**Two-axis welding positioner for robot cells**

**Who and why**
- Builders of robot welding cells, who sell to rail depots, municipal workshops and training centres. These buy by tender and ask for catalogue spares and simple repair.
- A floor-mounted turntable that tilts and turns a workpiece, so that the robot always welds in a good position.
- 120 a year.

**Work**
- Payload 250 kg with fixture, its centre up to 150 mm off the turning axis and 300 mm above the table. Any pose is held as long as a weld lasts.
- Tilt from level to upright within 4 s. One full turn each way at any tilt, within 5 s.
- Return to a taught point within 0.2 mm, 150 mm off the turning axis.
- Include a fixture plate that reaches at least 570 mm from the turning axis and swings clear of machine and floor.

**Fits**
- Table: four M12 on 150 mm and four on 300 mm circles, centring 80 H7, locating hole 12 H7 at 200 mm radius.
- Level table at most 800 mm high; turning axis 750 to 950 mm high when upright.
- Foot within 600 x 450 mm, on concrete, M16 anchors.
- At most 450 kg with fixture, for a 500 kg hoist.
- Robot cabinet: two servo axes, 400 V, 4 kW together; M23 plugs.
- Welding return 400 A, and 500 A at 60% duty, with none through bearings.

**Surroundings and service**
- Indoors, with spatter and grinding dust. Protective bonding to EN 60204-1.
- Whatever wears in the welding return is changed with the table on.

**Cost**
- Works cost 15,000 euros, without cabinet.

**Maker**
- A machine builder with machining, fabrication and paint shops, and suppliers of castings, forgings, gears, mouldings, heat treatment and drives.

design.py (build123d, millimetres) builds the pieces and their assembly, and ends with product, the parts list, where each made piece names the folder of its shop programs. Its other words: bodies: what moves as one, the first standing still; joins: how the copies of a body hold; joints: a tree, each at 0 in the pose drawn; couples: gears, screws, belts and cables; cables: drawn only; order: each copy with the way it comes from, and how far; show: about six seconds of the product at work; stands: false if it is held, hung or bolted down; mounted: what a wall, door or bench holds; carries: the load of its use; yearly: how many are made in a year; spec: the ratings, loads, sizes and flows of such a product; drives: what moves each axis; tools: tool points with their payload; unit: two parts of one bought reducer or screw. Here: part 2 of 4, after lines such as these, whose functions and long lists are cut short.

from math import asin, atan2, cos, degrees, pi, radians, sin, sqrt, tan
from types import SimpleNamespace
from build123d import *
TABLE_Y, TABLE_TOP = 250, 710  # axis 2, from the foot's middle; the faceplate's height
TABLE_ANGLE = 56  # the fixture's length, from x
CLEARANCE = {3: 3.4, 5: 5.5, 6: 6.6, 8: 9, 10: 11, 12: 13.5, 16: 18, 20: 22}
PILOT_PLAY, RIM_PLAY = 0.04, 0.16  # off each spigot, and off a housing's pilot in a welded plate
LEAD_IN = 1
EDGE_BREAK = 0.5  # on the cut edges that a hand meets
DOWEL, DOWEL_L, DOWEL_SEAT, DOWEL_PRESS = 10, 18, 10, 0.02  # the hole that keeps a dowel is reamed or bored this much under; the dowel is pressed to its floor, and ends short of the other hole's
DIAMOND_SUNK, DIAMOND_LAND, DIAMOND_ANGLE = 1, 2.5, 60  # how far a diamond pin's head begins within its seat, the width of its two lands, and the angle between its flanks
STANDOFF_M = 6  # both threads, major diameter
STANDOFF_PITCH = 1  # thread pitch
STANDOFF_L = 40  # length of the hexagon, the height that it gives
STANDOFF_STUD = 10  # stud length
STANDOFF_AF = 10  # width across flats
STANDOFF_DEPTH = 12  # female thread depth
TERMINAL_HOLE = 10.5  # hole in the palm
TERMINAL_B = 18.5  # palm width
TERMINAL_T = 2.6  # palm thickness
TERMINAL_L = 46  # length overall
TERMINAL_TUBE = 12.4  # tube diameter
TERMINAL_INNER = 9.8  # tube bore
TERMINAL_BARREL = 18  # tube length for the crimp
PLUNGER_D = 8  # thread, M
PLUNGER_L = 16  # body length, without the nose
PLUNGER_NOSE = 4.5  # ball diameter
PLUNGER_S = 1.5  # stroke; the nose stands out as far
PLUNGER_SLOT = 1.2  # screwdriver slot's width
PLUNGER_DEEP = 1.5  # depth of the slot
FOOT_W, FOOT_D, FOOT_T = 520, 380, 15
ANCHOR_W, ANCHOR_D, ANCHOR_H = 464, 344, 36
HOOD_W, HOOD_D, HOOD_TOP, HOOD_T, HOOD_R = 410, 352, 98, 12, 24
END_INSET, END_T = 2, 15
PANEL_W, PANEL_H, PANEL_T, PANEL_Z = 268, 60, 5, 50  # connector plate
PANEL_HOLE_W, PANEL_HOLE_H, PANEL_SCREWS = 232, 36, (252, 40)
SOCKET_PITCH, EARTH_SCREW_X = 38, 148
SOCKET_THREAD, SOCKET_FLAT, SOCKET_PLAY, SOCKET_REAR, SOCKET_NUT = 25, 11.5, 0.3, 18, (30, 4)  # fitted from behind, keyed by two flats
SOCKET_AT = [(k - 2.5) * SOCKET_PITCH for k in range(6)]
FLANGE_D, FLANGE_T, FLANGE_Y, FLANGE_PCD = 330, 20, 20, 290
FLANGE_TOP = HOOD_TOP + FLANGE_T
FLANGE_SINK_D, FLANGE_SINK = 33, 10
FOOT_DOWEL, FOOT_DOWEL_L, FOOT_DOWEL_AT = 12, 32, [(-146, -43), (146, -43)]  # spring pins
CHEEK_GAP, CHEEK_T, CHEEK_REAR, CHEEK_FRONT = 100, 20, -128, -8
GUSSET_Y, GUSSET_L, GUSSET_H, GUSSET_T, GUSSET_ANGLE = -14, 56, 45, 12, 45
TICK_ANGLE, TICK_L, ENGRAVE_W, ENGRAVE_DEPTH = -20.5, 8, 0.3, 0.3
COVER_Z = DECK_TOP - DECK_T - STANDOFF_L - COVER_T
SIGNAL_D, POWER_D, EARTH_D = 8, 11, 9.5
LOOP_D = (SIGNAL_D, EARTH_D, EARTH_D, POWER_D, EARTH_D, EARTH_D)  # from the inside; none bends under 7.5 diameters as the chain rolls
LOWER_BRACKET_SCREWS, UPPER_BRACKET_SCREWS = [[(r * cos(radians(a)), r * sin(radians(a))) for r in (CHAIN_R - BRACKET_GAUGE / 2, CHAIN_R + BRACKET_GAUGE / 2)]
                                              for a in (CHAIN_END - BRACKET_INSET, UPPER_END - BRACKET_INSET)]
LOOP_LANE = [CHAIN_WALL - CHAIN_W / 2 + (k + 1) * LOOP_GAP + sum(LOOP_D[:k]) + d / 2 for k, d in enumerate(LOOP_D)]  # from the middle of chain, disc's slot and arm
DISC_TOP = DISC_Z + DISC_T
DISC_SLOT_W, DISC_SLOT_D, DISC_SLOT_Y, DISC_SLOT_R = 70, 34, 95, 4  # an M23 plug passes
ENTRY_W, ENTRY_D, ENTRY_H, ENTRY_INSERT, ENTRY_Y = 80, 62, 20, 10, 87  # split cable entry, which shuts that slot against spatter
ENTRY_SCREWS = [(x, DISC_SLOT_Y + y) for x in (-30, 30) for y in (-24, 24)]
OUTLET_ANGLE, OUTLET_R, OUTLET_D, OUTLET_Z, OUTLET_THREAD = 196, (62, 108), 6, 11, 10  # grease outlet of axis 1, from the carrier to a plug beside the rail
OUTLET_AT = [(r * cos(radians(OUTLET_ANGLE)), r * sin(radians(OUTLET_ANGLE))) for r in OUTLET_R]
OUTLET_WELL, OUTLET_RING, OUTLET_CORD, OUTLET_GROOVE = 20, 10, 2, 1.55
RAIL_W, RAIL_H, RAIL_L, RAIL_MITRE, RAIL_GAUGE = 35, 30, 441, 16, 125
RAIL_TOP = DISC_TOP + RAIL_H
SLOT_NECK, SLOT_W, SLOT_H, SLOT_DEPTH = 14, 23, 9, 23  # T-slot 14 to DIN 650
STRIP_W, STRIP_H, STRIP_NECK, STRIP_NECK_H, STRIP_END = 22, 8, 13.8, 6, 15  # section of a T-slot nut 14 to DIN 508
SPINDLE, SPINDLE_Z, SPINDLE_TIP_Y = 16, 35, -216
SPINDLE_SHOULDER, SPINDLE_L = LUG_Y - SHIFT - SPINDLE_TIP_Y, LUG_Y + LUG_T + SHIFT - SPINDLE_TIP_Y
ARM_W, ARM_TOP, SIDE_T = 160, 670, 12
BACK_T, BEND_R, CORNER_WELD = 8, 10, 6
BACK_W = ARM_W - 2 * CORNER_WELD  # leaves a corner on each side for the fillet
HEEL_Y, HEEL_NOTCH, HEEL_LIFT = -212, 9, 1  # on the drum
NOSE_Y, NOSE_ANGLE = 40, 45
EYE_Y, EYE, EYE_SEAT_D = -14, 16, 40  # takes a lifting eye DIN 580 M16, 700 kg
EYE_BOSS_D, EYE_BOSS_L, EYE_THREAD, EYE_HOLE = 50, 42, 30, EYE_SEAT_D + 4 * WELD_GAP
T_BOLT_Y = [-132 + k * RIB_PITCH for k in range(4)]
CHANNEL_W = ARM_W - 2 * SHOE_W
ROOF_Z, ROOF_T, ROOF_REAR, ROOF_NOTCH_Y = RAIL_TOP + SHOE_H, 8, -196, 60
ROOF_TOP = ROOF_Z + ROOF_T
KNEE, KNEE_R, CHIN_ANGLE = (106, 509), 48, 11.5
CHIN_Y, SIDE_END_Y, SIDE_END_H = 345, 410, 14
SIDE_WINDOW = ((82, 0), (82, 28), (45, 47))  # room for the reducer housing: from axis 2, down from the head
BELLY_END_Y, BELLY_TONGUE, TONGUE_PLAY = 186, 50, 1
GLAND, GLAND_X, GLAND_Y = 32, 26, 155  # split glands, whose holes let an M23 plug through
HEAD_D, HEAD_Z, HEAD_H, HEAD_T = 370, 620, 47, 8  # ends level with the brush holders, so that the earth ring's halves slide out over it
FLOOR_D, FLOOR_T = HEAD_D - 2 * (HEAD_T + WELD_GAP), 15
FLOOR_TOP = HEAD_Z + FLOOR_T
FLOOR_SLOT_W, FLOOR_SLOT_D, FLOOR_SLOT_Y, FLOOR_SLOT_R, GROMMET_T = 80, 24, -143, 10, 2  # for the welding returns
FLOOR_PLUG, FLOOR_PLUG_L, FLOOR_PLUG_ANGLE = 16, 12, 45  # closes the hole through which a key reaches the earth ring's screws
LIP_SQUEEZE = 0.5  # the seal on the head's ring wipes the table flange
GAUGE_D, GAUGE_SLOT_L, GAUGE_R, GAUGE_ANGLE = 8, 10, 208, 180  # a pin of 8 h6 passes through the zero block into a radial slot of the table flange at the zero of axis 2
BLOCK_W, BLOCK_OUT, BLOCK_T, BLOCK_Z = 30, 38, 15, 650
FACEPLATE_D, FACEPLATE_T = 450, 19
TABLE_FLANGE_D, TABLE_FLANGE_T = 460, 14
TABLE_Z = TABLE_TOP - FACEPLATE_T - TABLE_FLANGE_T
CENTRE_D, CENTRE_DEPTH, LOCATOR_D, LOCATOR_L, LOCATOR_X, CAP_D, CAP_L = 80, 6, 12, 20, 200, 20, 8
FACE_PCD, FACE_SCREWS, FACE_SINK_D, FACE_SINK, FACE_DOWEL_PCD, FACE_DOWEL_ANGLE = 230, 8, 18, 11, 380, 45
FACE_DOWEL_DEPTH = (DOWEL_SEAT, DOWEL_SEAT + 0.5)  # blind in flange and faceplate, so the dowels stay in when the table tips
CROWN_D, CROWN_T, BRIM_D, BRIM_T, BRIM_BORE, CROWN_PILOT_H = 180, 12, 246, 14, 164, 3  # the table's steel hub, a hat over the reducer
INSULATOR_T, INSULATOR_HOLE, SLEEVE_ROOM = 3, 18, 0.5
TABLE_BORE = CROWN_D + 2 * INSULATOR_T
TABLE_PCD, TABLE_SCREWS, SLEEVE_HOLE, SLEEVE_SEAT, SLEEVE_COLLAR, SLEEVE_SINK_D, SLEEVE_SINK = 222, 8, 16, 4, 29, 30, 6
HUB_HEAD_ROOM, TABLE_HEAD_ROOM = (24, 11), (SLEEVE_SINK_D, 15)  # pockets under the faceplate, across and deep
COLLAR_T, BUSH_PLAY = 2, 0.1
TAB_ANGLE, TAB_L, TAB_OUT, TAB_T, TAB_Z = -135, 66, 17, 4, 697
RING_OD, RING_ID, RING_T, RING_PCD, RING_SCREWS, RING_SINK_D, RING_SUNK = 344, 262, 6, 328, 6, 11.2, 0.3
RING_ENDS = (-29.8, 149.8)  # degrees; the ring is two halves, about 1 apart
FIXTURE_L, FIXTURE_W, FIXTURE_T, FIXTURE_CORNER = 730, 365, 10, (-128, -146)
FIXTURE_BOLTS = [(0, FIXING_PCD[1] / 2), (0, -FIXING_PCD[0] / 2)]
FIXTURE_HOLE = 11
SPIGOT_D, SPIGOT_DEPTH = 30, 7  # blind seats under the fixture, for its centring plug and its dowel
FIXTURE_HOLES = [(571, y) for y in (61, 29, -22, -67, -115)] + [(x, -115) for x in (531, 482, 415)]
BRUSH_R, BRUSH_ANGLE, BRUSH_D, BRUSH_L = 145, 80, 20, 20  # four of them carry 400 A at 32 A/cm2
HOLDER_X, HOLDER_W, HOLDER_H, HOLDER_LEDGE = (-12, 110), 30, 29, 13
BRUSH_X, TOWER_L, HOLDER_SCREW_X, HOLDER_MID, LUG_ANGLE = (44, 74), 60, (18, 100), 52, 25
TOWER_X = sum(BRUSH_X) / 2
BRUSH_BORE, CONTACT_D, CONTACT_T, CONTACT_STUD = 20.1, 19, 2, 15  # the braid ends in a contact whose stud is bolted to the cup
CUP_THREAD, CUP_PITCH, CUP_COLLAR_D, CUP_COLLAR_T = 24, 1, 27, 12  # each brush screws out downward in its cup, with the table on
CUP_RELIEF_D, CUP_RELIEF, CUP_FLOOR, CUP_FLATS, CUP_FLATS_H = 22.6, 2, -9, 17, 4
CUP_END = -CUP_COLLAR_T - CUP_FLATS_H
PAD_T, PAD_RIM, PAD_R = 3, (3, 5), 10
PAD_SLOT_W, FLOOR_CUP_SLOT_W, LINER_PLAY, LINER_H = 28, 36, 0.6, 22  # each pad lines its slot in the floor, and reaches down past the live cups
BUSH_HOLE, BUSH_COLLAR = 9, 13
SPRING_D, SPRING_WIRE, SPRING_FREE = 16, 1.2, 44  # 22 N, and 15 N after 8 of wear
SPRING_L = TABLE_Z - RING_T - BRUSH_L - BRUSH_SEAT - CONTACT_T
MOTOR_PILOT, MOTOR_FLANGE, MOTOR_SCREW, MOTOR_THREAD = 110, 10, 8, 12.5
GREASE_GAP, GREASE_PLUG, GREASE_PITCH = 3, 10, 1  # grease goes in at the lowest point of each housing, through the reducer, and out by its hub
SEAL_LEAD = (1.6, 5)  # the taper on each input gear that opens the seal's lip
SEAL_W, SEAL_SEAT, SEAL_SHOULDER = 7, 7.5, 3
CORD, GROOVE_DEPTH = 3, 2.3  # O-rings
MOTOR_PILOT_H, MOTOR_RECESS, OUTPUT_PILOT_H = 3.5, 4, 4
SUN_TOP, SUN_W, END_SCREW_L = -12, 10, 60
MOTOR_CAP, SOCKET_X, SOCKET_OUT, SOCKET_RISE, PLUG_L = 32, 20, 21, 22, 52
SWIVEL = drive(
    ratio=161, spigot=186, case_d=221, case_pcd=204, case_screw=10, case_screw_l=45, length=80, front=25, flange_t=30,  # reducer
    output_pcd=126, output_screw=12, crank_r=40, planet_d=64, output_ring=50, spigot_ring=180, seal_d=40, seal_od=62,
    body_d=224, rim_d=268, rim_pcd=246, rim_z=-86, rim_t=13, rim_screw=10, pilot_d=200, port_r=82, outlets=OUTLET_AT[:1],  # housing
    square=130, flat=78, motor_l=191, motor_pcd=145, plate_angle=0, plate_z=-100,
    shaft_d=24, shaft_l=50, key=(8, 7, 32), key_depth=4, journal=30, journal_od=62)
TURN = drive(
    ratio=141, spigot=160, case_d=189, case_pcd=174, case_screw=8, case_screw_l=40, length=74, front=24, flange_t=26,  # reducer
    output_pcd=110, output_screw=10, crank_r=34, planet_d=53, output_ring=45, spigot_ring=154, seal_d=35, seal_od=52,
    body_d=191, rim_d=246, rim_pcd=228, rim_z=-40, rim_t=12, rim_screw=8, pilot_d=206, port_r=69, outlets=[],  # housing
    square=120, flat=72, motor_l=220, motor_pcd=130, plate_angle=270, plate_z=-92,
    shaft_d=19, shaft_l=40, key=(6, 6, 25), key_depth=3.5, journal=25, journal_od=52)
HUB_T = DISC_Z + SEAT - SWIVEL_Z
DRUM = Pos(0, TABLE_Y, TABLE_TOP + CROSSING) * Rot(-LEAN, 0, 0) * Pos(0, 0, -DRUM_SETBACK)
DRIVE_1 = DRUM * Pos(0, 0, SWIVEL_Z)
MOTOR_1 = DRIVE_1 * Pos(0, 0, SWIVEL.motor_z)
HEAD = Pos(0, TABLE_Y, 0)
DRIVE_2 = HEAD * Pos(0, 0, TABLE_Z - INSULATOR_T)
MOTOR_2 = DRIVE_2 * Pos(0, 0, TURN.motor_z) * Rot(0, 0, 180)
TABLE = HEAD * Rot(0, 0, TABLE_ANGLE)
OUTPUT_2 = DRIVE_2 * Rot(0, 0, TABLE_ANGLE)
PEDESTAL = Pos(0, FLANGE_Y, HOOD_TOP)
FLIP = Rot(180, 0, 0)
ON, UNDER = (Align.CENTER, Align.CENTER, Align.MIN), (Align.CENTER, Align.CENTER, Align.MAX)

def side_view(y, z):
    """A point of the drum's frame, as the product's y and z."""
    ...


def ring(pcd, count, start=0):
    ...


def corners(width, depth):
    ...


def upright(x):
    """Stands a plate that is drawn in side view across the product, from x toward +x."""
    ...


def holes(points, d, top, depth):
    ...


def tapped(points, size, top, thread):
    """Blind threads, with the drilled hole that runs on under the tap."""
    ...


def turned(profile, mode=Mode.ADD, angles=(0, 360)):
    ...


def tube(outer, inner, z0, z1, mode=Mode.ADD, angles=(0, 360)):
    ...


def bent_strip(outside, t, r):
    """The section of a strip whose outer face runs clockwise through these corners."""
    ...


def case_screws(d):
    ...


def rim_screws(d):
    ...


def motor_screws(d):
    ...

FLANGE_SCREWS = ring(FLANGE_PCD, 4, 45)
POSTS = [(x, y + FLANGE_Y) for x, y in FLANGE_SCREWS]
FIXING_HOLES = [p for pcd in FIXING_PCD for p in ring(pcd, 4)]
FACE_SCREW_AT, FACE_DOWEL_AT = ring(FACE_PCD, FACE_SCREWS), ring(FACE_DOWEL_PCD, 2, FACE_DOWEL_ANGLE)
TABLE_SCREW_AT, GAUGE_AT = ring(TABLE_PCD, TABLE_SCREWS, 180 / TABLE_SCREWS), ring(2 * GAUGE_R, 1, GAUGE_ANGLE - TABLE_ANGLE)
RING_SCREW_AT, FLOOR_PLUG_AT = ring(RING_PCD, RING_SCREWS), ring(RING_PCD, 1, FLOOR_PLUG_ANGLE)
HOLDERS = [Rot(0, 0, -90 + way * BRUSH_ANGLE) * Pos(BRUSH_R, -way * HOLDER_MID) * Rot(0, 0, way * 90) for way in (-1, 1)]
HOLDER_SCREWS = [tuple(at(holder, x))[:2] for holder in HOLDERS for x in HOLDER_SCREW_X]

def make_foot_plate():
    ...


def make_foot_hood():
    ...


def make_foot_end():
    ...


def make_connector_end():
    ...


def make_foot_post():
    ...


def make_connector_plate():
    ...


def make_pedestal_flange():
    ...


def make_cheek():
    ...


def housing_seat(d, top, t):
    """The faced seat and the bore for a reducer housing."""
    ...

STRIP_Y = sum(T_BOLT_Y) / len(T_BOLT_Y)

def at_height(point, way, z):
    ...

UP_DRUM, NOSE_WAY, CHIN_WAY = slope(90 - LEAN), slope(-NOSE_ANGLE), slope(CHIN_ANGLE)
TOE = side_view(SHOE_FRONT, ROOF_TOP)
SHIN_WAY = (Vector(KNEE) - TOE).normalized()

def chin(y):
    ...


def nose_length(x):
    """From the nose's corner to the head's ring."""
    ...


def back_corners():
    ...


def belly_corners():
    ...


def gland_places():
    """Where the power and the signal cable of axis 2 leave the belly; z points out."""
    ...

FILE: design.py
def make_arm_side():
    under = ARM_TOP - BACK_T
    rear = side_view(ROOF_REAR + 4, ROOF_TOP)
    nose = at_height(Vector(NOSE_Y, ARM_TOP) - Vector(-NOSE_WAY.Y, NOSE_WAY.X) * BACK_T, NOSE_WAY, under)
    window = [(TABLE_Y + y, HEAD_Z - z) for y, z in SIDE_WINDOW] + [(TABLE_Y - y, HEAD_Z - z) for y, z in SIDE_WINDOW[::-1]]
    with BuildPart() as side:
        with BuildSketch() as outline:
            Polygon(rear, TOE, KNEE, chin(CHIN_Y), (SIDE_END_Y, HEAD_Z - SIDE_END_H), (SIDE_END_Y, HEAD_Z), *window,
                    at_height(nose, NOSE_WAY, HEAD_Z), nose, at_height(rear, UP_DRUM, under), align=None)
            for corner, r in [(KNEE, KNEE_R), (chin(CHIN_Y), KNEE_R), (nose, BEND_R), *[(p, 10) for p in window[1:-1]]]:
                fillet(outline.vertices().sort_by_distance(Vector(corner))[0], r)
        extrude(amount=SIDE_T)
        chamfer(side.edges().filter_by(Plane.XY), EDGE_BREAK)
    return side.part


ARM_TICK = TABLE * Rot(0, 0, TAB_ANGLE) * Pos(FACEPLATE_D / 2 + TAB_OUT, 0, ARM_TOP)  # meets the tick of the zero tab


def make_arm_back():
    heel, _, nose, _ = back_corners()
    rim = [(x, nose_length(x)) for x in (-BACK_W / 2, 0, BACK_W / 2)]
    with BuildPart() as back:
        with BuildSketch(Plane.YZ):
            add(bent_strip(back_corners(), BACK_T, BEND_R))
        extrude(amount=BACK_W / 2, both=True)
        chamfer(back.edges().filter_by(Plane.YZ), EDGE_BREAK)
        with BuildSketch(Plane((0, nose.X, nose.Y), (1, 0, 0), (0, -NOSE_WAY.Y, NOSE_WAY.X))):  # the nose follows the ring
            with BuildLine():
                ThreePointArc(*rim)
                Polyline(rim[0], (0, HEAD_D / 2), rim[2])
            make_face()
        extrude(amount=-BACK_T, mode=Mode.SUBTRACT)
        with Locations(DRUM * Pos(0, HEEL_Y, RAIL_TOP + HEEL_LIFT)):
            Box(CHANNEL_W, 3 * BACK_T, 2 * HEEL_NOTCH, mode=Mode.SUBTRACT)
        outside = back.faces().sort_by(Axis(DRUM.position, Plane(DRUM).y_dir))[0]
        chamfer(outside.edges().sort_by(Axis.Z)[:5], EDGE_BREAK)  # the heel's end, with its notch
        holes([(0, EYE_Y)], EYE_HOLE, ARM_TOP, BACK_T)
        with Locations(ARM_TICK):
            Box(2 * TICK_L, ENGRAVE_W, ENGRAVE_DEPTH, align=UNDER, mode=Mode.SUBTRACT)
    return back.part


def eye_boss_profile():
    """z = 0 lies flush with the arm's back, and the shoulder bears under it."""
    seat, r, c = EYE_SEAT_D / 2, EYE_BOSS_D / 2, LEAD_IN / 2
    return [(0, 0), (seat - c, 0), (seat, -c), (seat, -BACK_T), (r, -BACK_T), (r, -EYE_BOSS_L), (0, -EYE_BOSS_L)]


def make_eye_boss():
    with BuildPart() as boss:
        turned(eye_boss_profile())
        tapped([(0, 0)], EYE, 0, EYE_THREAD)
    return boss.part


def make_arm_belly():
    width = ARM_W - 2 * SIDE_T
    with BuildPart() as belly:
        with BuildSketch(Plane.YZ):
            with BuildLine():
                FilletPolyline(*belly_corners(), radius=KNEE_R)
                offset(amount=BACK_T, side=Side.RIGHT)
            make_face()
        extrude(amount=width / 2, both=True)
        with Locations(*gland_places()):
            Cylinder(GLAND / 2, BACK_T, align=UNDER, mode=Mode.SUBTRACT)
        with BuildSketch(Plane((0, TOE.X, TOE.Y), (1, 0, 0), (0, -SHIN_WAY.Y, SHIN_WAY.X))):  # a tongue closes the channel
            with Locations((0, TONGUE_PLAY)):
                Rectangle(width, 2 * BELLY_TONGUE, align=(Align.CENTER, Align.MAX))
            Rectangle(CHANNEL_W - TONGUE_PLAY, 4 * BELLY_TONGUE, mode=Mode.SUBTRACT)
        extrude(amount=BACK_T, mode=Mode.SUBTRACT)
    return belly.part


def make_head_ring():
    with BuildPart() as band:
        tube(HEAD_D, HEAD_D - 2 * HEAD_T, 0, HEAD_H)
        chamfer(band.edges().filter_by(GeomType.CIRCLE).group_by(SortBy.RADIUS)[-1], EDGE_BREAK)
    return band.part


def make_head_floor():
    with BuildPart() as floor:
        with BuildSketch():
            Circle(FLOOR_D / 2)
            with Locations((0, FLOOR_SLOT_Y)):
                RectangleRounded(FLOOR_SLOT_W, FLOOR_SLOT_D, FLOOR_SLOT_R, mode=Mode.SUBTRACT)
            with Locations(*[holder * Pos(TOWER_X, 0) for holder in HOLDERS]):  # for the brush cups
                SlotCenterToCenter(BRUSH_X[1] - BRUSH_X[0], FLOOR_CUP_SLOT_W, mode=Mode.SUBTRACT)
        extrude(amount=FLOOR_T)
        housing_seat(TURN, FLOOR_T, FLOOR_T)
        holes(rim_screws(TURN), TURN.rim_screw, FLOOR_T, FLOOR_T)
        holes(HOLDER_SCREWS, 6, FLOOR_T, FLOOR_T)
        holes(FLOOR_PLUG_AT, FLOOR_PLUG, FLOOR_T, FLOOR_T)
    return floor.part


def make_zero_block():
    with BuildPart() as block:
        with BuildSketch() as outline:
            Rectangle(HEAD_D / 2 + BLOCK_OUT, BLOCK_W, align=(Align.MIN, Align.CENTER))
            Circle(HEAD_D / 2, mode=Mode.SUBTRACT)
            fillet(outline.vertices().group_by(Axis.X)[-1], 8)
        extrude(amount=BLOCK_T)
        holes([(GAUGE_R, 0)], GAUGE_D, BLOCK_T, BLOCK_T)
    return block.part


# ================================================================ earth brushes
BRUSH_HOLES = [(x, 0) for x in BRUSH_X]


def make_brush_holder():
    with BuildPart() as holder:
        with Locations((sum(HOLDER_X) / 2, 0, 0)):
            Box(HOLDER_X[1] - HOLDER_X[0], HOLDER_W, HOLDER_LEDGE, align=ON)
        with Locations((TOWER_X, 0, 0)):
            Box(TOWER_L, HOLDER_W, HOLDER_H, align=ON)
        holes(BRUSH_HOLES, CUP_THREAD, HOLDER_H, HOLDER_H)
        holes([(x, 0) for x in HOLDER_SCREW_X], BUSH_HOLE, HOLDER_LEDGE, HOLDER_LEDGE)
        holes([(0, 0)], 10, HOLDER_LEDGE, HOLDER_LEDGE)
    return holder.part


def make_holder_pad():
    span = BRUSH_X[1] - BRUSH_X[0]
    with BuildPart() as pad:
        with BuildSketch(), Locations((sum(HOLDER_X) / 2, 0)):
            RectangleRounded(HOLDER_X[1] - HOLDER_X[0] + 2 * PAD_RIM[0], HOLDER_W + 2 * PAD_RIM[1], PAD_R)
        extrude(amount=PAD_T)
        with BuildSketch(), Locations((TOWER_X, 0)):
            SlotCenterToCenter(span, FLOOR_CUP_SLOT_W - LINER_PLAY)
        extrude(amount=-LINER_H)
        with BuildSketch(), Locations((TOWER_X, 0)):
            SlotCenterToCenter(span, PAD_SLOT_W)
        extrude(amount=LINER_H, both=True, mode=Mode.SUBTRACT)
        holes([(x, 0) for x in HOLDER_SCREW_X], BUSH_HOLE, PAD_T, PAD_T)
    return pad.part


def cup_profile():
    """From the floor on which the brush's contact stands, up the guide and down the outside; z = 0 seats under the holder."""
    bore, r, relief, collar, c = BRUSH_BORE / 2, CUP_THREAD / 2, CUP_RELIEF_D / 2, CUP_COLLAR_D / 2, 0.7
    return [(0, CUP_FLOOR), (bore, CUP_FLOOR), (bore, HOLDER_H - c / 2), (bore + c / 2, HOLDER_H), (r - c, HOLDER_H), (r, HOLDER_H - c), (r, CUP_RELIEF), (relief, CUP_RELIEF),
            (relief, 0), (collar, 0), (collar, CUP_END), (0, CUP_END)]


def make_brush_cup():
    with BuildPart() as cup:
        turned(cup_profile())
        with BuildSketch(Plane.XY.offset(CUP_END)):
            Circle(CUP_COLLAR_D / 2)
            RegularPolygon(CUP_FLATS / 2, 6, major_radius=False, mode=Mode.SUBTRACT)
        extrude(amount=CUP_FLATS_H, mode=Mode.SUBTRACT)
        holes([(0, 0)], CLEARANCE[6], CUP_FLOOR, CUP_FLOOR - CUP_END)
    return cup.part


def sleeve_profile(screw, shank, collar, length):
    """z = 0 is the collar's underside."""
    bore, r = screw / 2 + 0.2, shank / 2
    return [(bore, -length), (r - 0.3, -length), (r, 0.3 - length), (r, 0), (collar / 2, 0), (collar / 2, COLLAR_T), (bore, COLLAR_T)]


HOLDER_BUSH = sleeve_profile(6, BUSH_HOLE - BUSH_PLAY, BUSH_COLLAR, HOLDER_LEDGE + PAD_T - 0.5)
TABLE_SLEEVE = sleeve_profile(10, SLEEVE_HOLE - PILOT_PLAY, SLEEVE_COLLAR, TABLE_FLANGE_T - SLEEVE_SINK + INSULATOR_T + SLEEVE_SEAT - 0.5)


def make_holder_bush():
    with BuildPart() as bush:
        turned(HOLDER_BUSH)
    return bush.part


def make_brush_spring():
    with BuildPart() as spring:
        tube(SPRING_D, SPRING_D - 2 * SPRING_WIRE, 0, SPRING_L)
    return spring.part


# ================================================================ table
def make_table_sleeve():
    with BuildPart() as sleeve:
        turned(TABLE_SLEEVE)
    return sleeve.part


def table_hub_profile():
    """From the top of the crown, down the outside and up into the pilot, which takes the carrier's rim; z = 0 bears on the carrier."""
    crown, brim, bore, pilot, c = (CROWN_D - RIM_PLAY) / 2, BRIM_D / 2, BRIM_BORE / 2, (TURN.output_d + PILOT_PLAY) / 2, LEAD_IN
    return [(0, CROWN_T), (crown - c, CROWN_T), (crown, CROWN_T - c), (crown, 0), (brim - c / 2, 0), (brim, -c / 2), (brim, c / 2 - BRIM_T), (brim - c / 2, -BRIM_T),
            (bore + c, -BRIM_T), (bore, c - BRIM_T), (bore, -CROWN_PILOT_H), (pilot + c / 2, -CROWN_PILOT_H), (pilot, c / 2 - CROWN_PILOT_H), (pilot, 0), (0, 0)]


def make_table_hub():
    with BuildPart() as hub:
        turned(table_hub_profile())
        holes(TURN.output_screws, CLEARANCE[10], CROWN_T, CROWN_T)
        holes([TURN.dowel_at], DOWEL - DOWEL_PRESS, DOWEL_SEAT, DOWEL_SEAT)
        holes([(0, 0)], GREASE_PLUG, CROWN_T, CROWN_T)
        holes(TABLE_SCREW_AT, 10, 0, BRIM_T)
        holes(TABLE_SCREW_AT, SLEEVE_HOLE, 0, SLEEVE_SEAT)
    return hub.part


def insulator_profile():
    """It covers the hub's crown and brim, in the same order."""
    t, crown, brim, bore, c = INSULATOR_T, (TABLE_BORE - RIM_PLAY) / 2, BRIM_D / 2 + INSULATOR_T, CROWN_D / 2, LEAD_IN
    return [(0, CROWN_T + t), (crown - c, CROWN_T + t), (crown, CROWN_T + t - c), (crown, t), (brim, t), (brim, 0), (bore + c, 0), (bore, c), (bore, CROWN_T), (0, CROWN_T)]


def make_insulating_disc():
    with BuildPart() as disc:
        turned(insulator_profile())
        holes([(0, 0), *TURN.output_screws], INSULATOR_HOLE, CROWN_T + INSULATOR_T, INSULATOR_T)
        holes(TABLE_SCREW_AT, SLEEVE_HOLE + SLEEVE_ROOM, INSULATOR_T, INSULATOR_T)
    return disc.part


def make_table_flange():
    t = TABLE_FLANGE_T
    with BuildPart() as flange:
        tube(TABLE_FLANGE_D, TABLE_BORE, 0, t)
        chamfer(flange.edges().filter_by(GeomType.CIRCLE), LEAD_IN)
        holes(TABLE_SCREW_AT, SLEEVE_HOLE, t, t)
        holes(TABLE_SCREW_AT, SLEEVE_SINK_D, t, SLEEVE_SINK)
        with BuildSketch(), Locations(*GAUGE_AT):
            SlotOverall(GAUGE_SLOT_L, GAUGE_D, rotation=GAUGE_ANGLE - TABLE_ANGLE)
        extrude(amount=t, mode=Mode.SUBTRACT)
        holes(FACE_SCREW_AT, 10, t, t)
        holes(FACE_DOWEL_AT, DOWEL - DOWEL_PRESS, t, FACE_DOWEL_DEPTH[0])
        holes(RING_SCREW_AT, 5, t, t)
    return flange.part


def make_faceplate():
    t = FACEPLATE_T
    with BuildPart() as plate:
        Cylinder(FACEPLATE_D / 2, t, align=ON)
        holes([(0, 0)], CENTRE_D, t, CENTRE_DEPTH)  # 80 H7, centres a fixture
        chamfer(plate.edges().group_by(Axis.Z)[-1], LEAD_IN)
        holes(FIXING_HOLES, 12, t, t)
        holes([(LOCATOR_X, 0)], LOCATOR_D, t, t)  # 12 H7, clocks it
        holes(FACE_SCREW_AT, CLEARANCE[10], t, t)
        holes(FACE_SCREW_AT, FACE_SINK_D, t, FACE_SINK)
        holes(FACE_DOWEL_AT, DOWEL, FACE_DOWEL_DEPTH[1], FACE_DOWEL_DEPTH[1])
        holes([(0, 0)], CAP_D, t, t)  # a key reaches the grease outlet
        for points, (d, depth) in ((TURN.output_screws, HUB_HEAD_ROOM), (TABLE_SCREW_AT, TABLE_HEAD_ROOM)):
            holes(points, d, depth, depth)
    return plate.part


def make_zero_tab():
    with BuildPart() as tab:
        with BuildSketch() as outline:
            Rectangle(FACEPLATE_D / 2 + TAB_OUT, TAB_L, align=(Align.MIN, Align.CENTER))
            Circle(FACEPLATE_D / 2, mode=Mode.SUBTRACT)
            fillet(outline.vertices().group_by(Axis.X)[-1], 2)
        extrude(amount=TAB_T)
        with Locations((FACEPLATE_D / 2 + TAB_OUT, 0, TAB_T)):
            Box(2 * TICK_L, ENGRAVE_W, ENGRAVE_DEPTH, align=UNDER, mode=Mode.SUBTRACT)
    return tab.part


def make_earth_ring():
    with BuildPart() as band:
        tube(RING_OD, RING_ID, -RING_T, 0, angles=RING_ENDS)  # one half
        chamfer(band.edges().group_by(Axis.Z)[0].filter_by(GeomType.LINE), EDGE_BREAK)  # the brushes run over these ends
        with Locations(*[Pos(x, y, -RING_T) * FLIP for x, y in RING_SCREW_AT[:RING_SCREWS // 2]]):
            CounterSinkHole(CLEARANCE[5] / 2, RING_SINK_D / 2 + RING_SUNK, counter_sink_angle=90)
    return band.part


def make_fixture_plate():
    with BuildPart() as plate:
        with BuildSketch(), Locations(FIXTURE_CORNER):
            RectangleRounded(FIXTURE_L, FIXTURE_W, 2, align=(Align.MIN, Align.MIN))
        extrude(amount=FIXTURE_T)
        holes(FIXTURE_HOLES, FIXTURE_HOLE, FIXTURE_T, FIXTURE_T)
        chamfer(plate.edges().filter_by(Plane.XY), EDGE_BREAK)
        holes(FIXTURE_BOLTS, CLEARANCE[12], FIXTURE_T, FIXTURE_T)
        holes([(0, 0)], SPIGOT_D, SPIGOT_DEPTH, SPIGOT_DEPTH)
        holes([(LOCATOR_X, 0)], LOCATOR_D - DOWEL_PRESS, SPIGOT_DEPTH, SPIGOT_DEPTH)
    return plate.part


def centring_profile():
    """z = 0 bears under the fixture."""
    spigot, r, top, bottom, c = SPIGOT_D / 2 + DOWEL_PRESS, (CENTRE_D - PILOT_PLAY) / 2, SPIGOT_DEPTH - 0.5, 0.5 - CENTRE_DEPTH, LEAD_IN
    return [(0, top), (spigot - c / 2, top), (spigot, top - c), (spigot, 0), (r, 0), (r, bottom + c), (r - c, bottom), (0, bottom)]


def make_centring_plug():
    with BuildPart() as plug:
        turned(centring_profile())
    return plug.part


# ================================================================ bought: cycloidal reducers
def reducer_levels(d):
    """Top of each main bearing, and top and bottom of the room for the two cycloid discs."""
    return (-13, 14 - d.length), (-27, 16 - d.length)


def make_reducer_case(d):
    r, rear = d.spigot / 2, 2 - d.length
    (front_bearing, rear_bearing), _ = reducer_levels(d)
    with BuildPart() as case:
        turned([(r - 4, -4), (r, -4), (r, -d.front), (d.case_d / 2, -d.front), (d.case_d / 2, d.seat_z), (r, d.seat_z), (r, rear + 1), (r - 1, rear), (r - 6, rear),
                (r - 6, rear_bearing), (r - 11, rear_bearing), (r - 11, front_bearing - 12), (r - 6, front_bearing - 12), (r - 6, -11), (r - 4, -11)])
        tube(d.spigot + 2, d.spigot - 2 * GROOVE_DEPTH, d.seat_z - 10, d.seat_z - 6, Mode.SUBTRACT)
        holes(case_screws(d), CLEARANCE[d.case_screw], -d.front, d.flange_t)
    return case.part


def make_main_bearing(d):
    """Outer ring and balls of an angular-contact bearing, whose inner race is ground on the carrier."""
    r = d.spigot / 2 - 6
    with BuildPart() as bearing:
        with BuildSketch(Plane.XZ):
            Polygon((r, 0), (r - 2, 0), (r - 6, -12), (r, -12), align=None)
            with Locations((r - 5.9, -6)):
                Circle(4)
        revolve(axis=Axis.Z)
    return bearing.part


def make_output_seal(d):
    r = d.spigot / 2 - 4
    with BuildPart() as seal:
        turned([(r, 0), (r, -7), (r - 2, -7), (r - 2, -2), (r - 5, -2), (r - 6, -6), (r - 8.8, -5), (r - 6.5, 0)])
    return seal.part


def crank_points(d):
    return ring(2 * d.crank_r, 3, 90)


def carrier_posts(d, play):
    with BuildSketch(mode=Mode.PRIVATE) as posts:
        with PolarLocations(0.28 * d.spigot, 3, 30):
            RectangleRounded(0.14 * d.spigot + play, 0.2 * d.spigot + play, 8)
    return posts.sketch


def make_carrier(d):
    r = d.spigot / 2
    _, (top, bottom) = reducer_levels(d)
    with BuildPart() as carrier:
        turned([(d.bore / 2, -0.5), (d.bore / 2 + 0.5, 0), (d.output_d / 2, 0), (d.output_d / 2, -12), (r - 16, -12), (r - 16, top), (d.bore / 2, top)])
        tube(d.spigot - 32, d.bore, -d.length, bottom)
        extrude(Pos(0, 0, top) * carrier_posts(d, 0), bottom - top)
        holes(crank_points(d), d.planet_d + 2, SUN_TOP + 1, SUN_W + 2)
        holes(crank_points(d), 16, SUN_TOP, d.length + SUN_TOP)
        tube(d.output_ring + 8, d.output_ring, -GROOVE_DEPTH, 0, Mode.SUBTRACT)
        holes(d.output_screws, d.output_screw, 0, 21)
        holes([d.dowel_at], DOWEL, 0, DOWEL_SEAT)
        for outlet in d.outlets:  # opens into the room of a planet wheel
            with Locations(outlet):
                Cylinder(OUTLET_RING / 2 + 1.35 * OUTLET_CORD, OUTLET_GROOVE, align=UNDER, mode=Mode.SUBTRACT)
                Cylinder(OUTLET_RING / 2, OUTLET_GROOVE, align=UNDER)
                Cylinder(OUTLET_D / 2, -SUN_TOP, align=UNDER, mode=Mode.SUBTRACT)
    return carrier.part


def disc_thickness(d):
    _, (top, bottom) = reducer_levels(d)
    return (top - bottom - 3) / 2


def make_cycloid_disc(d):
    with BuildPart() as disc:
        with BuildSketch():
            Circle(d.spigot / 2 - 13)
            Circle(d.bore / 2 + 1.5, mode=Mode.SUBTRACT)
            add(carrier_posts(d, 6), mode=Mode.SUBTRACT)
            with Locations(*crank_points(d)):
                Circle(11, mode=Mode.SUBTRACT)
        extrude(amount=-disc_thickness(d))
    return disc.part


def disc_places(d):
    """The two discs orbit 1.3 off centre, half a turn apart."""
    top = reducer_levels(d)[1][0] - 1
    return [Pos(1.3, 0, top), Pos(-1.3, 0, top - disc_thickness(d) - 1)]


def make_crankshaft(d):
    with BuildPart() as crank:
        tube(16, 0, 2 - d.length, SUN_TOP)
        tube(d.planet_d, 0, SUN_TOP - SUN_W, SUN_TOP)
        with Locations(*disc_places(d)):
            Cylinder(11, disc_thickness(d), align=UNDER)
    return crank.part


def make_input_gear(d):
    shaft_end, low, hub = d.motor_z + d.shaft_l, d.motor_z + 7, d.seal_d / 2
    sun, bore = d.crank_r - d.planet_d / 2 - 0.2, CLEARANCE[6] / 2
    with BuildPart() as gear:
        turned([(bore, SUN_TOP), (sun, SUN_TOP), (sun, shaft_end + 6), (hub - SEAL_LEAD[0], shaft_end + 6), (hub, shaft_end + 6 - SEAL_LEAD[1]), (hub, low + 0.5), (hub - 0.5, low),
                (d.shaft_d / 2 + 0.5, low), (d.shaft_d / 2, low + 0.5), (d.shaft_d / 2, shaft_end), (bore, shaft_end)])
        with Locations((0, 0, low)):
            Box(d.key[0], d.shaft_d / 2 + d.key[1] - d.key_depth + 0.3, shaft_end - low, align=(Align.CENTER, Align.MIN, Align.MIN), mode=Mode.SUBTRACT)
    return gear.part


# ================================================================ bought: servo motors; z = 0 is the flange's face
def motor_section(d):
    with BuildSketch(mode=Mode.PRIVATE) as section:
        Circle(d.square / 2 - 3)
        RectangleRounded(d.square, d.flat, 3)
        RectangleRounded(d.flat, d.square, 3)
    return section.sketch


def motor_levels(d):
    """The frame's rear face, the brake's front face and the stator's two ends."""
    rear = MOTOR_CAP - d.motor_l
    return rear, rear + 39, (rear + 45, -26)


def make_motor_frame(d):
    rear, _, _ = motor_levels(d)
    with BuildPart() as frame:
        extrude(motor_section(d), rear)
        chamfer(frame.faces().sort_by(Axis.Z)[0].edges(), 0.8)
        with BuildSketch():
            Rectangle(d.square, d.square)
            Circle(d.motor_pcd / 2 + MOTOR_SCREW + 2, mode=Mode.INTERSECT)
        extrude(amount=-MOTOR_FLANGE)
        Cylinder((MOTOR_PILOT - PILOT_PLAY) / 2, MOTOR_PILOT_H, align=ON)
        holes(motor_screws(d), CLEARANCE[MOTOR_SCREW], 0, MOTOR_FLANGE)
        turned([(0, MOTOR_PILOT_H), (d.journal / 2 + 0.5, MOTOR_PILOT_H), (d.journal / 2 + 0.5, -5), (d.journal_od / 2, -5), (d.journal_od / 2, -21),
                (d.square / 2 - 9, -21), (d.square / 2 - 9, rear + 12), (21, rear + 12), (21, rear), (0, rear)], Mode.SUBTRACT)
        with Locations(Rot(0, 0, d.plate_angle) * Pos(0, -d.square / 2, d.plate_z)):  # rating plate
            Box(34, 2, 14)
    return frame.part


def motor_sockets(d):
    """The mouths of the two angled M23 sockets, which look toward the flange."""
    return [Pos(way * SOCKET_X, d.square / 2 + SOCKET_OUT, MOTOR_CAP / 2 - d.motor_l + SOCKET_RISE) for way in (-1, 1)]


def make_motor_cap(d):
    rear, _, _ = motor_levels(d)
    with BuildPart() as cap:
        extrude(Pos(0, 0, rear) * motor_section(d), -MOTOR_CAP)
        chamfer(cap.faces().sort_by(Axis.Z)[0].edges() + cap.faces().sort_by(Axis.Z)[-1].edges(), 0.8)
        holes([(0, 0)], d.square - 18, rear, MOTOR_CAP - 4)
        with Locations(*[(x, y, -d.motor_l) for x, y in ring(d.motor_pcd - 25, 4, 45)]):  # ears for its screws
            Cylinder(5, MOTOR_CAP - 12, align=ON)
        with Locations(*motor_sockets(d)):
            Cylinder(11.5, SOCKET_RISE, align=UNDER)
            with Locations((0, 0, -SOCKET_RISE)):
                Cylinder(13, 20)
                Box(24, SOCKET_OUT + 1, 18, align=(Align.CENTER, Align.MAX, Align.CENTER))
    return cap.part

def make_stator(d):
    _, _, (low, high) = motor_levels(d)
    out, bore = d.square / 2 - 9, 0.26 * d.square
    with BuildPart() as stator:
        turned([(bore, low + 14), (bore + 3, low + 14), (bore + 3, low), (out - 6, low), (out - 6, low + 14), (out, low + 14),
                (out, high - 14), (out - 6, high - 14), (out - 6, high), (bore + 3, high), (bore + 3, high - 14), (bore, high - 14)])
    return stator.part


def key_place(d):
    return Pos(0, d.shaft_d / 2 - d.key_depth, d.shaft_l - 5 - d.key[2] / 2) * Rot(-90, 0, 0) * Rot(0, 0, 90)


def make_rotor(d):
    """Shaft with magnets, brake disc and code disc."""
    rear, brake, (low, high) = motor_levels(d)
    with BuildPart() as rotor:
        tube(d.shaft_d, 0, 0, d.shaft_l)
        chamfer(rotor.edges().group_by(Axis.Z)[-1], 0.5)
        tube(d.journal, 0, brake + 2, 0)
        tube(0.52 * d.square - 1.6, 0, low + 14, high - 14)
        tube(20, 0, rear - 8, brake + 2)
        tube(0.55 * d.square, 0, brake - 8, brake - 4)
        tube(36, 0, rear - 10, rear - 8)
        holes([(0, 0)], 6, d.shaft_l, 21)
        with BuildSketch(key_place(d)):
            SlotOverall(d.key[2], d.key[0] - DOWEL_PRESS)
        extrude(amount=d.key[1], mode=Mode.SUBTRACT)
    return rotor.part


def make_motor_bearing(outer, bore, width):
    with BuildPart() as bearing:
        tube(outer, bore, 0, width)
        for z in (0, width - 0.6):
            tube(outer - 7, bore + 7, z, z + 0.6, Mode.SUBTRACT)
    return bearing.part


def make_brake(d):
    """Magnet, armature and pressure plate round the rotor's disc."""
    rear, front, _ = motor_levels(d)
    with BuildPart() as brake:
        tube(0.7 * d.square, 26, rear + 12, front)
        tube(0.55 * d.square + 2, 0, front - 8.2, front - 3.8, Mode.SUBTRACT)
    return brake.part


def make_encoder(d):
    """The encoder's board on its spacer ring."""
    rear, _, _ = motor_levels(d)
    with BuildPart() as encoder:
        tube(56, 48, rear - 13, rear)
        tube(56, 0, rear - 14.6, rear - 13)
        with Locations((0, 0, rear - 14.6), (16, 0, rear - 14.6), (-14, 8, rear - 14.6)):
            Box(9, 9, 1.5, align=UNDER)
    return encoder.part


# ================================================================ bought: small parts
def make_cap_screw(d, length):  # ISO 4762
    head, key = {3: (5.5, 2.5), 5: (8.5, 4), 6: (10, 5), 8: (13, 6), 10: (16, 8), 12: (18, 10), 20: (30, 17)}[d]
    with BuildPart() as screw:
        turned([(0, -length), (d / 2 - 0.6, -length), (d / 2, 0.6 - length), (d / 2, 0), (head / 2, 0), (head / 2, 0.9 * d), (0.44 * head, d), (0, d)])
        with BuildSketch(Plane.XY.offset(d)):
            RegularPolygon(key / 2, 6, major_radius=False)
        extrude(amount=-0.55 * d, mode=Mode.SUBTRACT)
    return screw.part


def make_button_screw(d, length):  # ISO 7380
    head, high, key = {3: (5.7, 1.65, 2), 5: (9.5, 2.75, 3), 6: (10.5, 3.3, 4)}[d]
    with BuildPart() as screw:
        with BuildSketch(Plane.XZ):
            with BuildLine():
                Polyline((0.24 * head, high), (0, high), (0, -length), (0.38 * d, -length), (d / 2, 0.12 * d - length), (d / 2, 0), (head / 2, 0), (head / 2, 0.15 * high))
                RadiusArc((head / 2, 0.15 * high), (0.24 * head, high), -0.6 * head)
            make_face()
        revolve(axis=Axis.Z)
        with BuildSketch(Plane.XY.offset(high)):
            RegularPolygon(key / 2, 6, major_radius=False)
        extrude(amount=-0.6 * high, mode=Mode.SUBTRACT)
    return screw.part


def make_ring_screw():  # ISO 10642 M5 x 16
    with BuildPart() as screw:
        turned([(0, -16), (2, -16), (2.5, -15.5), (2.5, -3.1), (RING_SINK_D / 2, 0), (0, 0)])
        with BuildSketch():
            RegularPolygon(1.5, 6, major_radius=False)
        extrude(amount=-2, mode=Mode.SUBTRACT)
    return screw.part


def hexagon(flats, high):
    with BuildSketch() as section:
        RegularPolygon(flats / 2, 6, major_radius=False)
    extrude(section.sketch, high)
    edge = 0.06 * flats
    turned([(0, 0), (flats / 2, 0), (0.6 * flats, edge), (0.6 * flats, high - edge), (flats / 2, high), (0, high)], Mode.INTERSECT)


def make_hex_bolt(d, length):  # ISO 4017
    with BuildPart() as bolt:
        hexagon(*{10: (16, 6.4), 12: (18, 7.5)}[d])
        turned([(0, -length), (d / 2 - 0.6, -length), (d / 2, 0.6 - length), (d / 2, 0), (0, 0)])
    return bolt.part


def make_nut(d):  # ISO 4032, and the sockets' panel nut
    flats, high = {6: (10, 5.2), 12: (18, 10.8), 16: (24, 14.8), SOCKET_THREAD: SOCKET_NUT}[d]
    with BuildPart() as nut:
        hexagon(flats, high)
        holes([(0, 0)], d, high, high)
    return nut.part


WASHERS = {5: (10, 5.3, 1), 6: (12, 6.4, 1.6), 12: (24, 13, 2.5), 16: (30, 17, 3)}  # ISO 7089
SMALL_WASHER, STOP_WASHER = (18, 10.5, 1.6), (24, 8.4, 2)  # ISO 7092, ISO 7093
THICK_WASHER, SPRING_WASHER = (25, 10.5, 4), (23, 10.5, 2.5)  # DIN 7349, and DIN 6796 drawn flat
WASHER_T = {d: sizes[2] for d, sizes in WASHERS.items()}


def make_washer(outer, bore, t):
    with BuildPart() as washer:
        tube(outer, bore, 0, t)
    return washer.part


def make_pin(d, length):
    with BuildPart() as pin:
        Cylinder(d / 2, length, align=ON)
        chamfer(pin.edges().filter_by(GeomType.CIRCLE), d / 10)
    return pin.part


def make_diamond_pin(d, length, seat):
    """The round shank, from z = 0, is pressed into a seat this deep. The head bears on two lands along x, and gives way along y, toward the pilot or dowel that it works with."""
    head, shank, taper = d - PILOT_PLAY, seat - DIAMOND_SUNK, tan(radians(DIAMOND_ANGLE / 2))
    tip = sqrt(head**2 - DIAMOND_LAND**2) / 2 + DIAMOND_LAND / 2 / taper
    with BuildPart() as pin:
        with Locations((0, 0, length)):
            Cylinder(head / 2, length - shank, align=UNDER)
        chamfer(pin.edges().sort_by(Axis.Z)[-1], LEAD_IN)
        with BuildSketch():
            Polygon((tip, 0), (0, tip * taper), (-tip, 0), (0, -tip * taper), align=None)
        extrude(amount=length, mode=Mode.INTERSECT)
        Cylinder(d / 2, shank, align=ON)
        chamfer(pin.edges().group_by(Axis.Z)[0], LEAD_IN)
    return pin.part


def make_spring_pin():  # ISO 8752, as driven in
    with BuildPart() as pin:
        r, bore = FOOT_DOWEL / 2 + DOWEL_PRESS, FOOT_DOWEL / 2 - 2.5
        turned([(bore, 0), (r - 0.6, 0), (r, 2), (r, FOOT_DOWEL_L - 2), (r - 0.6, FOOT_DOWEL_L), (bore, FOOT_DOWEL_L)])
        Box(FOOT_DOWEL, 1.5, FOOT_DOWEL_L, align=(Align.MIN, Align.CENTER, Align.MIN), mode=Mode.SUBTRACT)
    return pin.part


def make_grommet(width, depth, r, plate):
    """Edge strip that lines a cable slot."""
    with BuildPart() as grommet:
        for z, out, t in ((0, 0, plate), (plate, 4, GROMMET_T)):
            with BuildSketch(Plane.XY.offset(z)):
                RectangleRounded(width + 2 * out, depth + 2 * out, r + out)
                RectangleRounded(width - 2 * GROMMET_T, depth - 2 * GROMMET_T, r - GROMMET_T, mode=Mode.SUBTRACT)
            extrude(amount=t)
    return grommet.part


def make_cable_entry():  # split frame with a slit rubber insert
    with BuildPart() as entry:
        with BuildSketch(), Locations((0, DISC_SLOT_Y)):
            RectangleRounded(ENTRY_W, ENTRY_D, 5)
        extrude(amount=ENTRY_H)
        with BuildSketch(), Locations((0, DISC_SLOT_Y)):
            RectangleRounded(DISC_SLOT_W, DISC_SLOT_D, DISC_SLOT_R)
        extrude(amount=ENTRY_H - ENTRY_INSERT, mode=Mode.SUBTRACT)
        for lane, d in zip(LOOP_LANE, LOOP_D):
            holes([(lane, ENTRY_Y)], d, ENTRY_H, ENTRY_INSERT)
        holes(ENTRY_SCREWS, CLEARANCE[5], ENTRY_H, ENTRY_H)
    return entry.part


def make_head_seal():
    r, gap = HEAD_D / 2 - HEAD_T, TABLE_Z - HEAD_Z - HEAD_H
    with BuildPart() as seal:
        turned([(r, 0), (r + HEAD_T, 0), (r + HEAD_T, 1.5), (r + 3, 1.5), (r + HEAD_T, gap + LIP_SQUEEZE - 1), (r + HEAD_T - 0.5, gap + LIP_SQUEEZE), (r, 2)])
    return seal.part


def make_plunger_body():
    r = PLUNGER_NOSE / 2
    lip = 0.12 * r
    mouth = sqrt(r * r - max(0, r - PLUNGER_S - lip) ** 2) + 0.02
    with BuildPart() as body:
        with Locations((0, 0, -PLUNGER_L / 2)):
            Cylinder(PLUNGER_D / 2, PLUNGER_L)
        chamfer(body.edges().filter_by(GeomType.CIRCLE), 0.08 * PLUNGER_D)
        with Locations((0, 0, -lip / 2)):
            Cylinder(mouth, lip, mode=Mode.SUBTRACT)  # rolled in, keeps the ball
        with Locations((0, 0, -lip - 0.3 * PLUNGER_L)):
            Cylinder(r + 0.05, 0.6 * PLUNGER_L, mode=Mode.SUBTRACT)  # room for the spring
        with Locations((0, 0, PLUNGER_DEEP / 2 - PLUNGER_L)):
            Box(2 * PLUNGER_D, PLUNGER_SLOT, PLUNGER_DEEP, mode=Mode.SUBTRACT)
    return body.part


def make_plunger_ball():
    with BuildPart() as ball:
        with Locations((0, 0, PLUNGER_S - PLUNGER_NOSE / 2)):
            Sphere(PLUNGER_NOSE / 2)
    return ball.part


def make_taper_plug():  # DIN 906 M10 x 1
    with BuildPart() as plug:
        turned([(0, -8), (GREASE_PLUG / 2 - 0.7, -8), (GREASE_PLUG / 2, -7.3), (GREASE_PLUG / 2, 0), (0, 0)])
        with BuildSketch():
            RegularPolygon(2.5, 6, major_radius=False)
        extrude(amount=-4, mode=Mode.SUBTRACT)
    return plug.part


def make_outlet_cap():  # soft plug with a web to pull it by
    with BuildPart() as cap:
        turned([(0, -CAP_L), (CAP_D / 2 - 0.5, -CAP_L), (CAP_D / 2 + 0.15, -2), (CAP_D / 2 + 0.15, 0), (CAP_D / 2 - 2, 0), (CAP_D / 2 - 2, 2 - CAP_L), (0, 2 - CAP_L)])
        Box(CAP_D - 3, 2, CAP_L - 1, align=UNDER)
    return cap.part


def make_screw_plug(d, pitch, length, collar, high, key):  # DIN 908
    with BuildPart() as plug:
        neck = d / 2 - 0.8 * pitch
        turned([(0, -length), (d / 2 - 0.7 * pitch, -length), (d / 2, 0.7 * pitch - length), (d / 2, -1.5 * pitch), (neck, -1.5 * pitch), (neck, 0),
                (collar / 2, 0), (collar / 2, high - 0.5), (collar / 2 - 0.5, high), (0, high)])
        with BuildSketch(Plane.XY.offset(high)):
            RegularPolygon(key / 2, 6, major_radius=False)
        extrude(amount=-0.75 * key, mode=Mode.SUBTRACT)
    return plug.part


def make_standoff_standoff():
    up, down = (Align.CENTER, Align.CENTER, Align.MIN), (Align.CENTER, Align.CENTER, Align.MAX)
    with BuildPart() as standoff:
        Cylinder(0.59 * STANDOFF_AF, STANDOFF_L, align=up)
        chamfer(standoff.edges().filter_by(GeomType.CIRCLE), 0.08 * STANDOFF_AF)  # turned ends, which cut the hexagon's corners
        with BuildSketch():
            RegularPolygon(STANDOFF_AF / 2, 6, major_radius=False, rotation=30)
        extrude(amount=STANDOFF_L, mode=Mode.INTERSECT)
        with Locations((0, 0, STANDOFF_L)):
            Cylinder(STANDOFF_M / 2, STANDOFF_DEPTH, align=down, mode=Mode.SUBTRACT)  # female thread, at its major diameter
        Cylinder(STANDOFF_M / 2 - 0.65 * STANDOFF_PITCH, 1.5 * STANDOFF_PITCH, align=down)  # undercut
        with Locations((0, 0, -1.5 * STANDOFF_PITCH)):
            Cylinder(STANDOFF_M / 2, STANDOFF_STUD - 1.5 * STANDOFF_PITCH, align=down)  # stud
        chamfer(standoff.edges().group_by(Axis.Z)[0], 0.6 * STANDOFF_PITCH)
    return standoff.part


def make_key(d):  # DIN 6885 A
    with BuildPart() as key:
        with BuildSketch():
            SlotOverall(d.key[2], d.key[0])
        extrude(amount=d.key[1])
        chamfer(key.edges().group_by(Axis.Z)[-1], 0.3)
    return key.part


def make_shaft_seal(d):
    r, h = d.seal_d / 2, (d.seal_od - d.seal_d) / 2
    case = [(0.93, 0), (1, 0.1), (1, 0.9), (0.93, 1), (0.76, 1), (0.72, 0.95), (0.72, 0.28)]
    lip = [(0.3, 0.28), (0.25, 0.42), (0.3, 0.56), (0.3, 0.76), (0.36, 0.8), (0.36, 0.88), (0.3, 0.95), (0.23, 0.95), (0, 0.72), (0.205, 0.28), (0.22, 0)]
    with BuildPart() as seal:
        turned([(r + a * h, b * SEAL_W) for a, b in case] + [(r + a * SEAL_W, b * SEAL_W) for a, b in lip])
    return seal.part


def make_o_ring(bore, cord=CORD):
    with BuildPart() as o_ring:
        Torus((bore + cord) / 2, cord / 2)
    return o_ring.part


def make_panel_socket():
    """z = 0 bears behind the plate; M23 for a motor, or insulated for a welding plug."""
    r, neck = SOCKET_THREAD / 2, PANEL_T + SOCKET_NUT[1] + 2
    with BuildPart() as socket:
        turned([(0, -SOCKET_REAR), (r - 2, -SOCKET_REAR), (r - 2, -4), (r + 2.5, -4), (r + 2.5, 0), (r, 0), (r, neck - 1), (r - 1, neck), (r - 1, 23), (r - 2, 24), (r - 4, 24), (r - 4, 13), (0, 13)])
        with Locations(*[(0, way * (SOCKET_FLAT + r), 0) for way in (-1, 1)]):
            Box(2 * r, 2 * r, neck, align=ON, mode=Mode.SUBTRACT)
        with Locations((r - 4, 0, 13)):  # key
            Box(2, 2, 11, align=ON)
    return socket.part


def make_cable_gland():
    """Split, so that it shuts round a cable that has its plug on; z = 0 bears on the plate."""
    with BuildPart() as gland:
        hexagon(36, 10)
        turned([(0, -BACK_T), (GLAND / 2 - 1, -BACK_T), (GLAND / 2, 1 - BACK_T), (GLAND / 2, 16), (GLAND / 2 - 4, 20), (0, 20)])
        Cylinder(POWER_D / 2 + 0.5, 60, mode=Mode.SUBTRACT)
    return gland.part


def make_cable_plug():
    """M23; z = 0 meets the socket's mouth, and the coupling nut reaches over its thread."""
    with BuildPart() as plug:
        turned([(0, 0), (11.5, 0), (11.5, -8), (13.5, -8), (13.5, 10), (12, 11), (12, PLUG_L - 12), (10.5, PLUG_L - 11), (10.5, PLUG_L - 2), (8.5, PLUG_L), (0, PLUG_L)])
    return plug.part


def make_terminal_lug():
    end = TERMINAL_L - TERMINAL_B / 2
    with BuildPart() as lug:
        with BuildSketch():
            Circle(TERMINAL_B / 2)
            with Locations((TERMINAL_B / 4, 0)):
                Rectangle(TERMINAL_B / 2 + 0.2, TERMINAL_B)
            Circle(TERMINAL_HOLE / 2, mode=Mode.SUBTRACT)
        extrude(amount=TERMINAL_T)
        with BuildSketch(Plane.YZ.offset(TERMINAL_B / 2)):  # the flat palm opens into the tube
            with Locations((0, TERMINAL_T / 2)):
                RectangleRounded(TERMINAL_B, TERMINAL_T, 0.2 * TERMINAL_T)
        with BuildSketch(Plane.YZ.offset(end - TERMINAL_BARREL)):
            with Locations((0, TERMINAL_TUBE / 2)):
                RectangleRounded(TERMINAL_TUBE, TERMINAL_TUBE, TERMINAL_TUBE / 2 - 0.02)  # as good as round
        loft()
        with BuildSketch(Plane.YZ.offset(end - TERMINAL_BARREL)):
            with Locations((0, TERMINAL_TUBE / 2)):
                Circle(TERMINAL_TUBE / 2)
        extrude(amount=TERMINAL_BARREL)
        with BuildSketch(Plane.YZ.offset(end)):
            with Locations((0, TERMINAL_TUBE / 2)):
                Circle(TERMINAL_INNER / 2)
        extrude(amount=-TERMINAL_BARREL, mode=Mode.SUBTRACT)
        with Locations((end - TERMINAL_BARREL + 1.3, 0, TERMINAL_TUBE)):
            Cylinder(0.8, TERMINAL_TUBE, mode=Mode.SUBTRACT)  # to see that the wire is home
    return lug.part


def make_brush():
    """Copper-graphite block with its braid, the contact on which the spring stands, and the contact's stud."""
    top = CONTACT_T + SPRING_L
    with BuildPart() as brush:
        turned([(0, -CONTACT_STUD), (2.5, -CONTACT_STUD), (3, 0.5 - CONTACT_STUD), (3, 0), (CONTACT_D / 2, 0), (CONTACT_D / 2, CONTACT_T), (4, CONTACT_T), (4, top),
                (BRUSH_D / 2, top), (BRUSH_D / 2, top + BRUSH_L - 0.5), (BRUSH_D / 2 - 0.5, top + BRUSH_L), (0, top + BRUSH_L)])
    return brush.part


# ================================================================ places
def each(frame, points, z=0, turn=Location()):
    return [frame * Pos(x, y, z) * turn for x, y in points]


def across(y, z=0):
    """Stands a plate that is drawn from the front across the product, from y toward +y."""
    return Plane((0, y, z), (-1, 0, 0), (0, 1, 0)).location


END_X = HOOD_W / 2 - END_INSET
PANEL = Plane((-END_X, 0, PANEL_Z), (0, -1, 0), (-1, 0, 0)).location
ANCHORS = corners(ANCHOR_W, ANCHOR_D)
T_BOLTS = [(way * RAIL_GAUGE / 2, y) for way in (1, -1) for y in T_BOLT_Y]
GUSSETS = [Pos(way * (CHEEK_GAP / 2 + CHEEK_T), GUSSET_Y, FLANGE_TOP) * Rot(0, 0, 90 - way * (90 - GUSSET_ANGLE)) * Rot(90, 0, 0) * Pos(0, 0, GUSSET_T * (way - 1) / 2) for way in (1, -1)]
STRIPS = each(DRUM, [(way * RAIL_GAUGE / 2, STRIP_Y) for way in (1, -1)], RAIL_TOP - SLOT_DEPTH + SLOT_H)
PLUNGERS = [strip * Pos(0, 0, -STRIP_H) * FLIP for strip in STRIPS]  # the slot's floor pushes each ball in by a third of its stroke
BRACKET_SEATS = each(DRUM, LOWER_BRACKET_SCREWS, COVER_Z, FLIP) + each(DRUM, UPPER_BRACKET_SCREWS, DISC_TOP)
ON_SPINDLE = DRUM * Pos(0, 0, SPINDLE_Z) * Rot(90, 0, 0)  # z points out of the heel
SPINDLE_END = ON_SPINDLE * Pos(0, 0, -SPINDLE_TIP_Y - SPINDLE_L) * FLIP
ON_PADS = [HEAD * holder * Pos(0, 0, FLOOR_TOP + PAD_T) for holder in HOLDERS]
LUGS = [place * Pos(0, 0, HOLDER_LEDGE) * Rot(0, 0, 180 - way * LUG_ANGLE) for place, way in zip(ON_PADS, (-1, 1))]
CUPS = [cup for place in ON_PADS for cup in each(place, BRUSH_HOLES)]
BRUSHES = [cup * Pos(0, 0, CUP_FLOOR) for cup in CUPS]
EARTH_POINT = PANEL * Pos(EARTH_SCREW_X, 0, 0)
BUSH_Z = FLOOR_TOP + PAD_T + HOLDER_LEDGE
SLEEVE_Z = TABLE_Z + TABLE_FLANGE_T - SLEEVE_SINK
FACE_DOWELS = each(TABLE, FACE_DOWEL_AT, TABLE_TOP - FACEPLATE_T - FACE_DOWEL_DEPTH[0], Rot(0, 0, FACE_DOWEL_ANGLE + 90))  # x runs across the line between the two
PLUGS = [motor * mouth for motor, d in ((MOTOR_1, SWIVEL), (MOTOR_2, TURN)) for mouth in motor_sockets(d)]
PORTS = [DRIVE_1 * Pos(*SWIVEL.inlet, SWIVEL.motor_z) * FLIP, DRIVE_1 * Pos(*OUTLET_AT[1], HUB_T),
         DRIVE_2 * Pos(*TURN.inlet, TURN.motor_z) * FLIP, OUTPUT_2 * Pos(0, 0, CROWN_T)]  # inlet and outlet of each drive
POWER_SOCKETS, SIGNAL_SOCKETS, WELDING_SOCKETS = (1, 4), (0, 2), (3, 5)  # their places in the row


def bearing_places(frame, d):
    front, rear = reducer_levels(d)[0]
    return [frame * Pos(0, 0, front), frame * Pos(0, 0, rear - 12) * FLIP]


if __name__ == "__main__":
    anchor, nut_16, washer_16 = make_pin(16, ANCHOR_H), make_nut(16), make_washer(*WASHERS[16])
    nut_12, washer_12, washer_6 = make_nut(12), make_washer(*WASHERS[12]), make_washer(*WASHERS[6])
    diamond_pin, socket = make_diamond_pin(DOWEL, DOWEL_L, DOWEL_SEAT), make_panel_socket()

    def copies(part, places):
        return [place * part for place in places]

    assembly = Compound(children=[
        make_foot_plate(),  # Foot plate-1
        *copies(make_foot_post(), each(Pos(), POSTS, FOOT_T)),  # Foot post
        Pos(0, 0, FOOT_T) * upright(END_X - END_T) * make_foot_end(),  # Foot end-1
        Pos(0, 0, FOOT_T) * upright(-END_X) * make_connector_end(),  # Connector end-1
        Pos(0, 0, FOOT_T) * make_foot_hood(),  # Foot hood-1
        *copies(anchor, each(Pos(), ANCHORS)),  # Floor anchor
        *copies(washer_16, each(Pos(), ANCHORS, FOOT_T)),  # Anchor washer
        *copies(nut_16, each(Pos(), ANCHORS, FOOT_T + WASHER_T[16])),  # Anchor nut
        PANEL * make_connector_plate(),  # Connector plate-1
        *copies(make_button_screw(5, 12), each(PANEL, corners(*PANEL_SCREWS), PANEL_T)),  # Panel screw
        *copies(socket, each(PANEL, [(SOCKET_AT[k], 0) for k in POWER_SOCKETS])),  # Power socket
        *copies(socket, each(PANEL, [(SOCKET_AT[k], 0) for k in SIGNAL_SOCKETS])),  # Signal socket
        *copies(socket, each(PANEL, [(SOCKET_AT[k], 0) for k in WELDING_SOCKETS])),  # Welding socket
        *copies(make_nut(SOCKET_THREAD), each(PANEL, [(x, 0) for x in SOCKET_AT], PANEL_T)),  # Socket nut
        EARTH_POINT * washer_6,  # Earth washer-1
        EARTH_POINT * Pos(0, 0, WASHER_T[6]) * make_cap_screw(6, 16),  # Earth screw-1
        *copies(make_spring_pin(), each(PEDESTAL, FOOT_DOWEL_AT, -HOOD_T)),  # Foot dowel

        PEDESTAL * make_pedestal_flange(),  # Pedestal flange-1
        *copies(make_cap_screw(20, 45), each(PEDESTAL, FLANGE_SCREWS, FLANGE_T - FLANGE_SINK)),  # Pedestal screw
        *copies(make_cheek(), [Pos(0, 0, FLANGE_TOP) * upright(x) for x in (CHEEK_GAP / 2, -CHEEK_GAP / 2 - CHEEK_T)]),  # Cheek
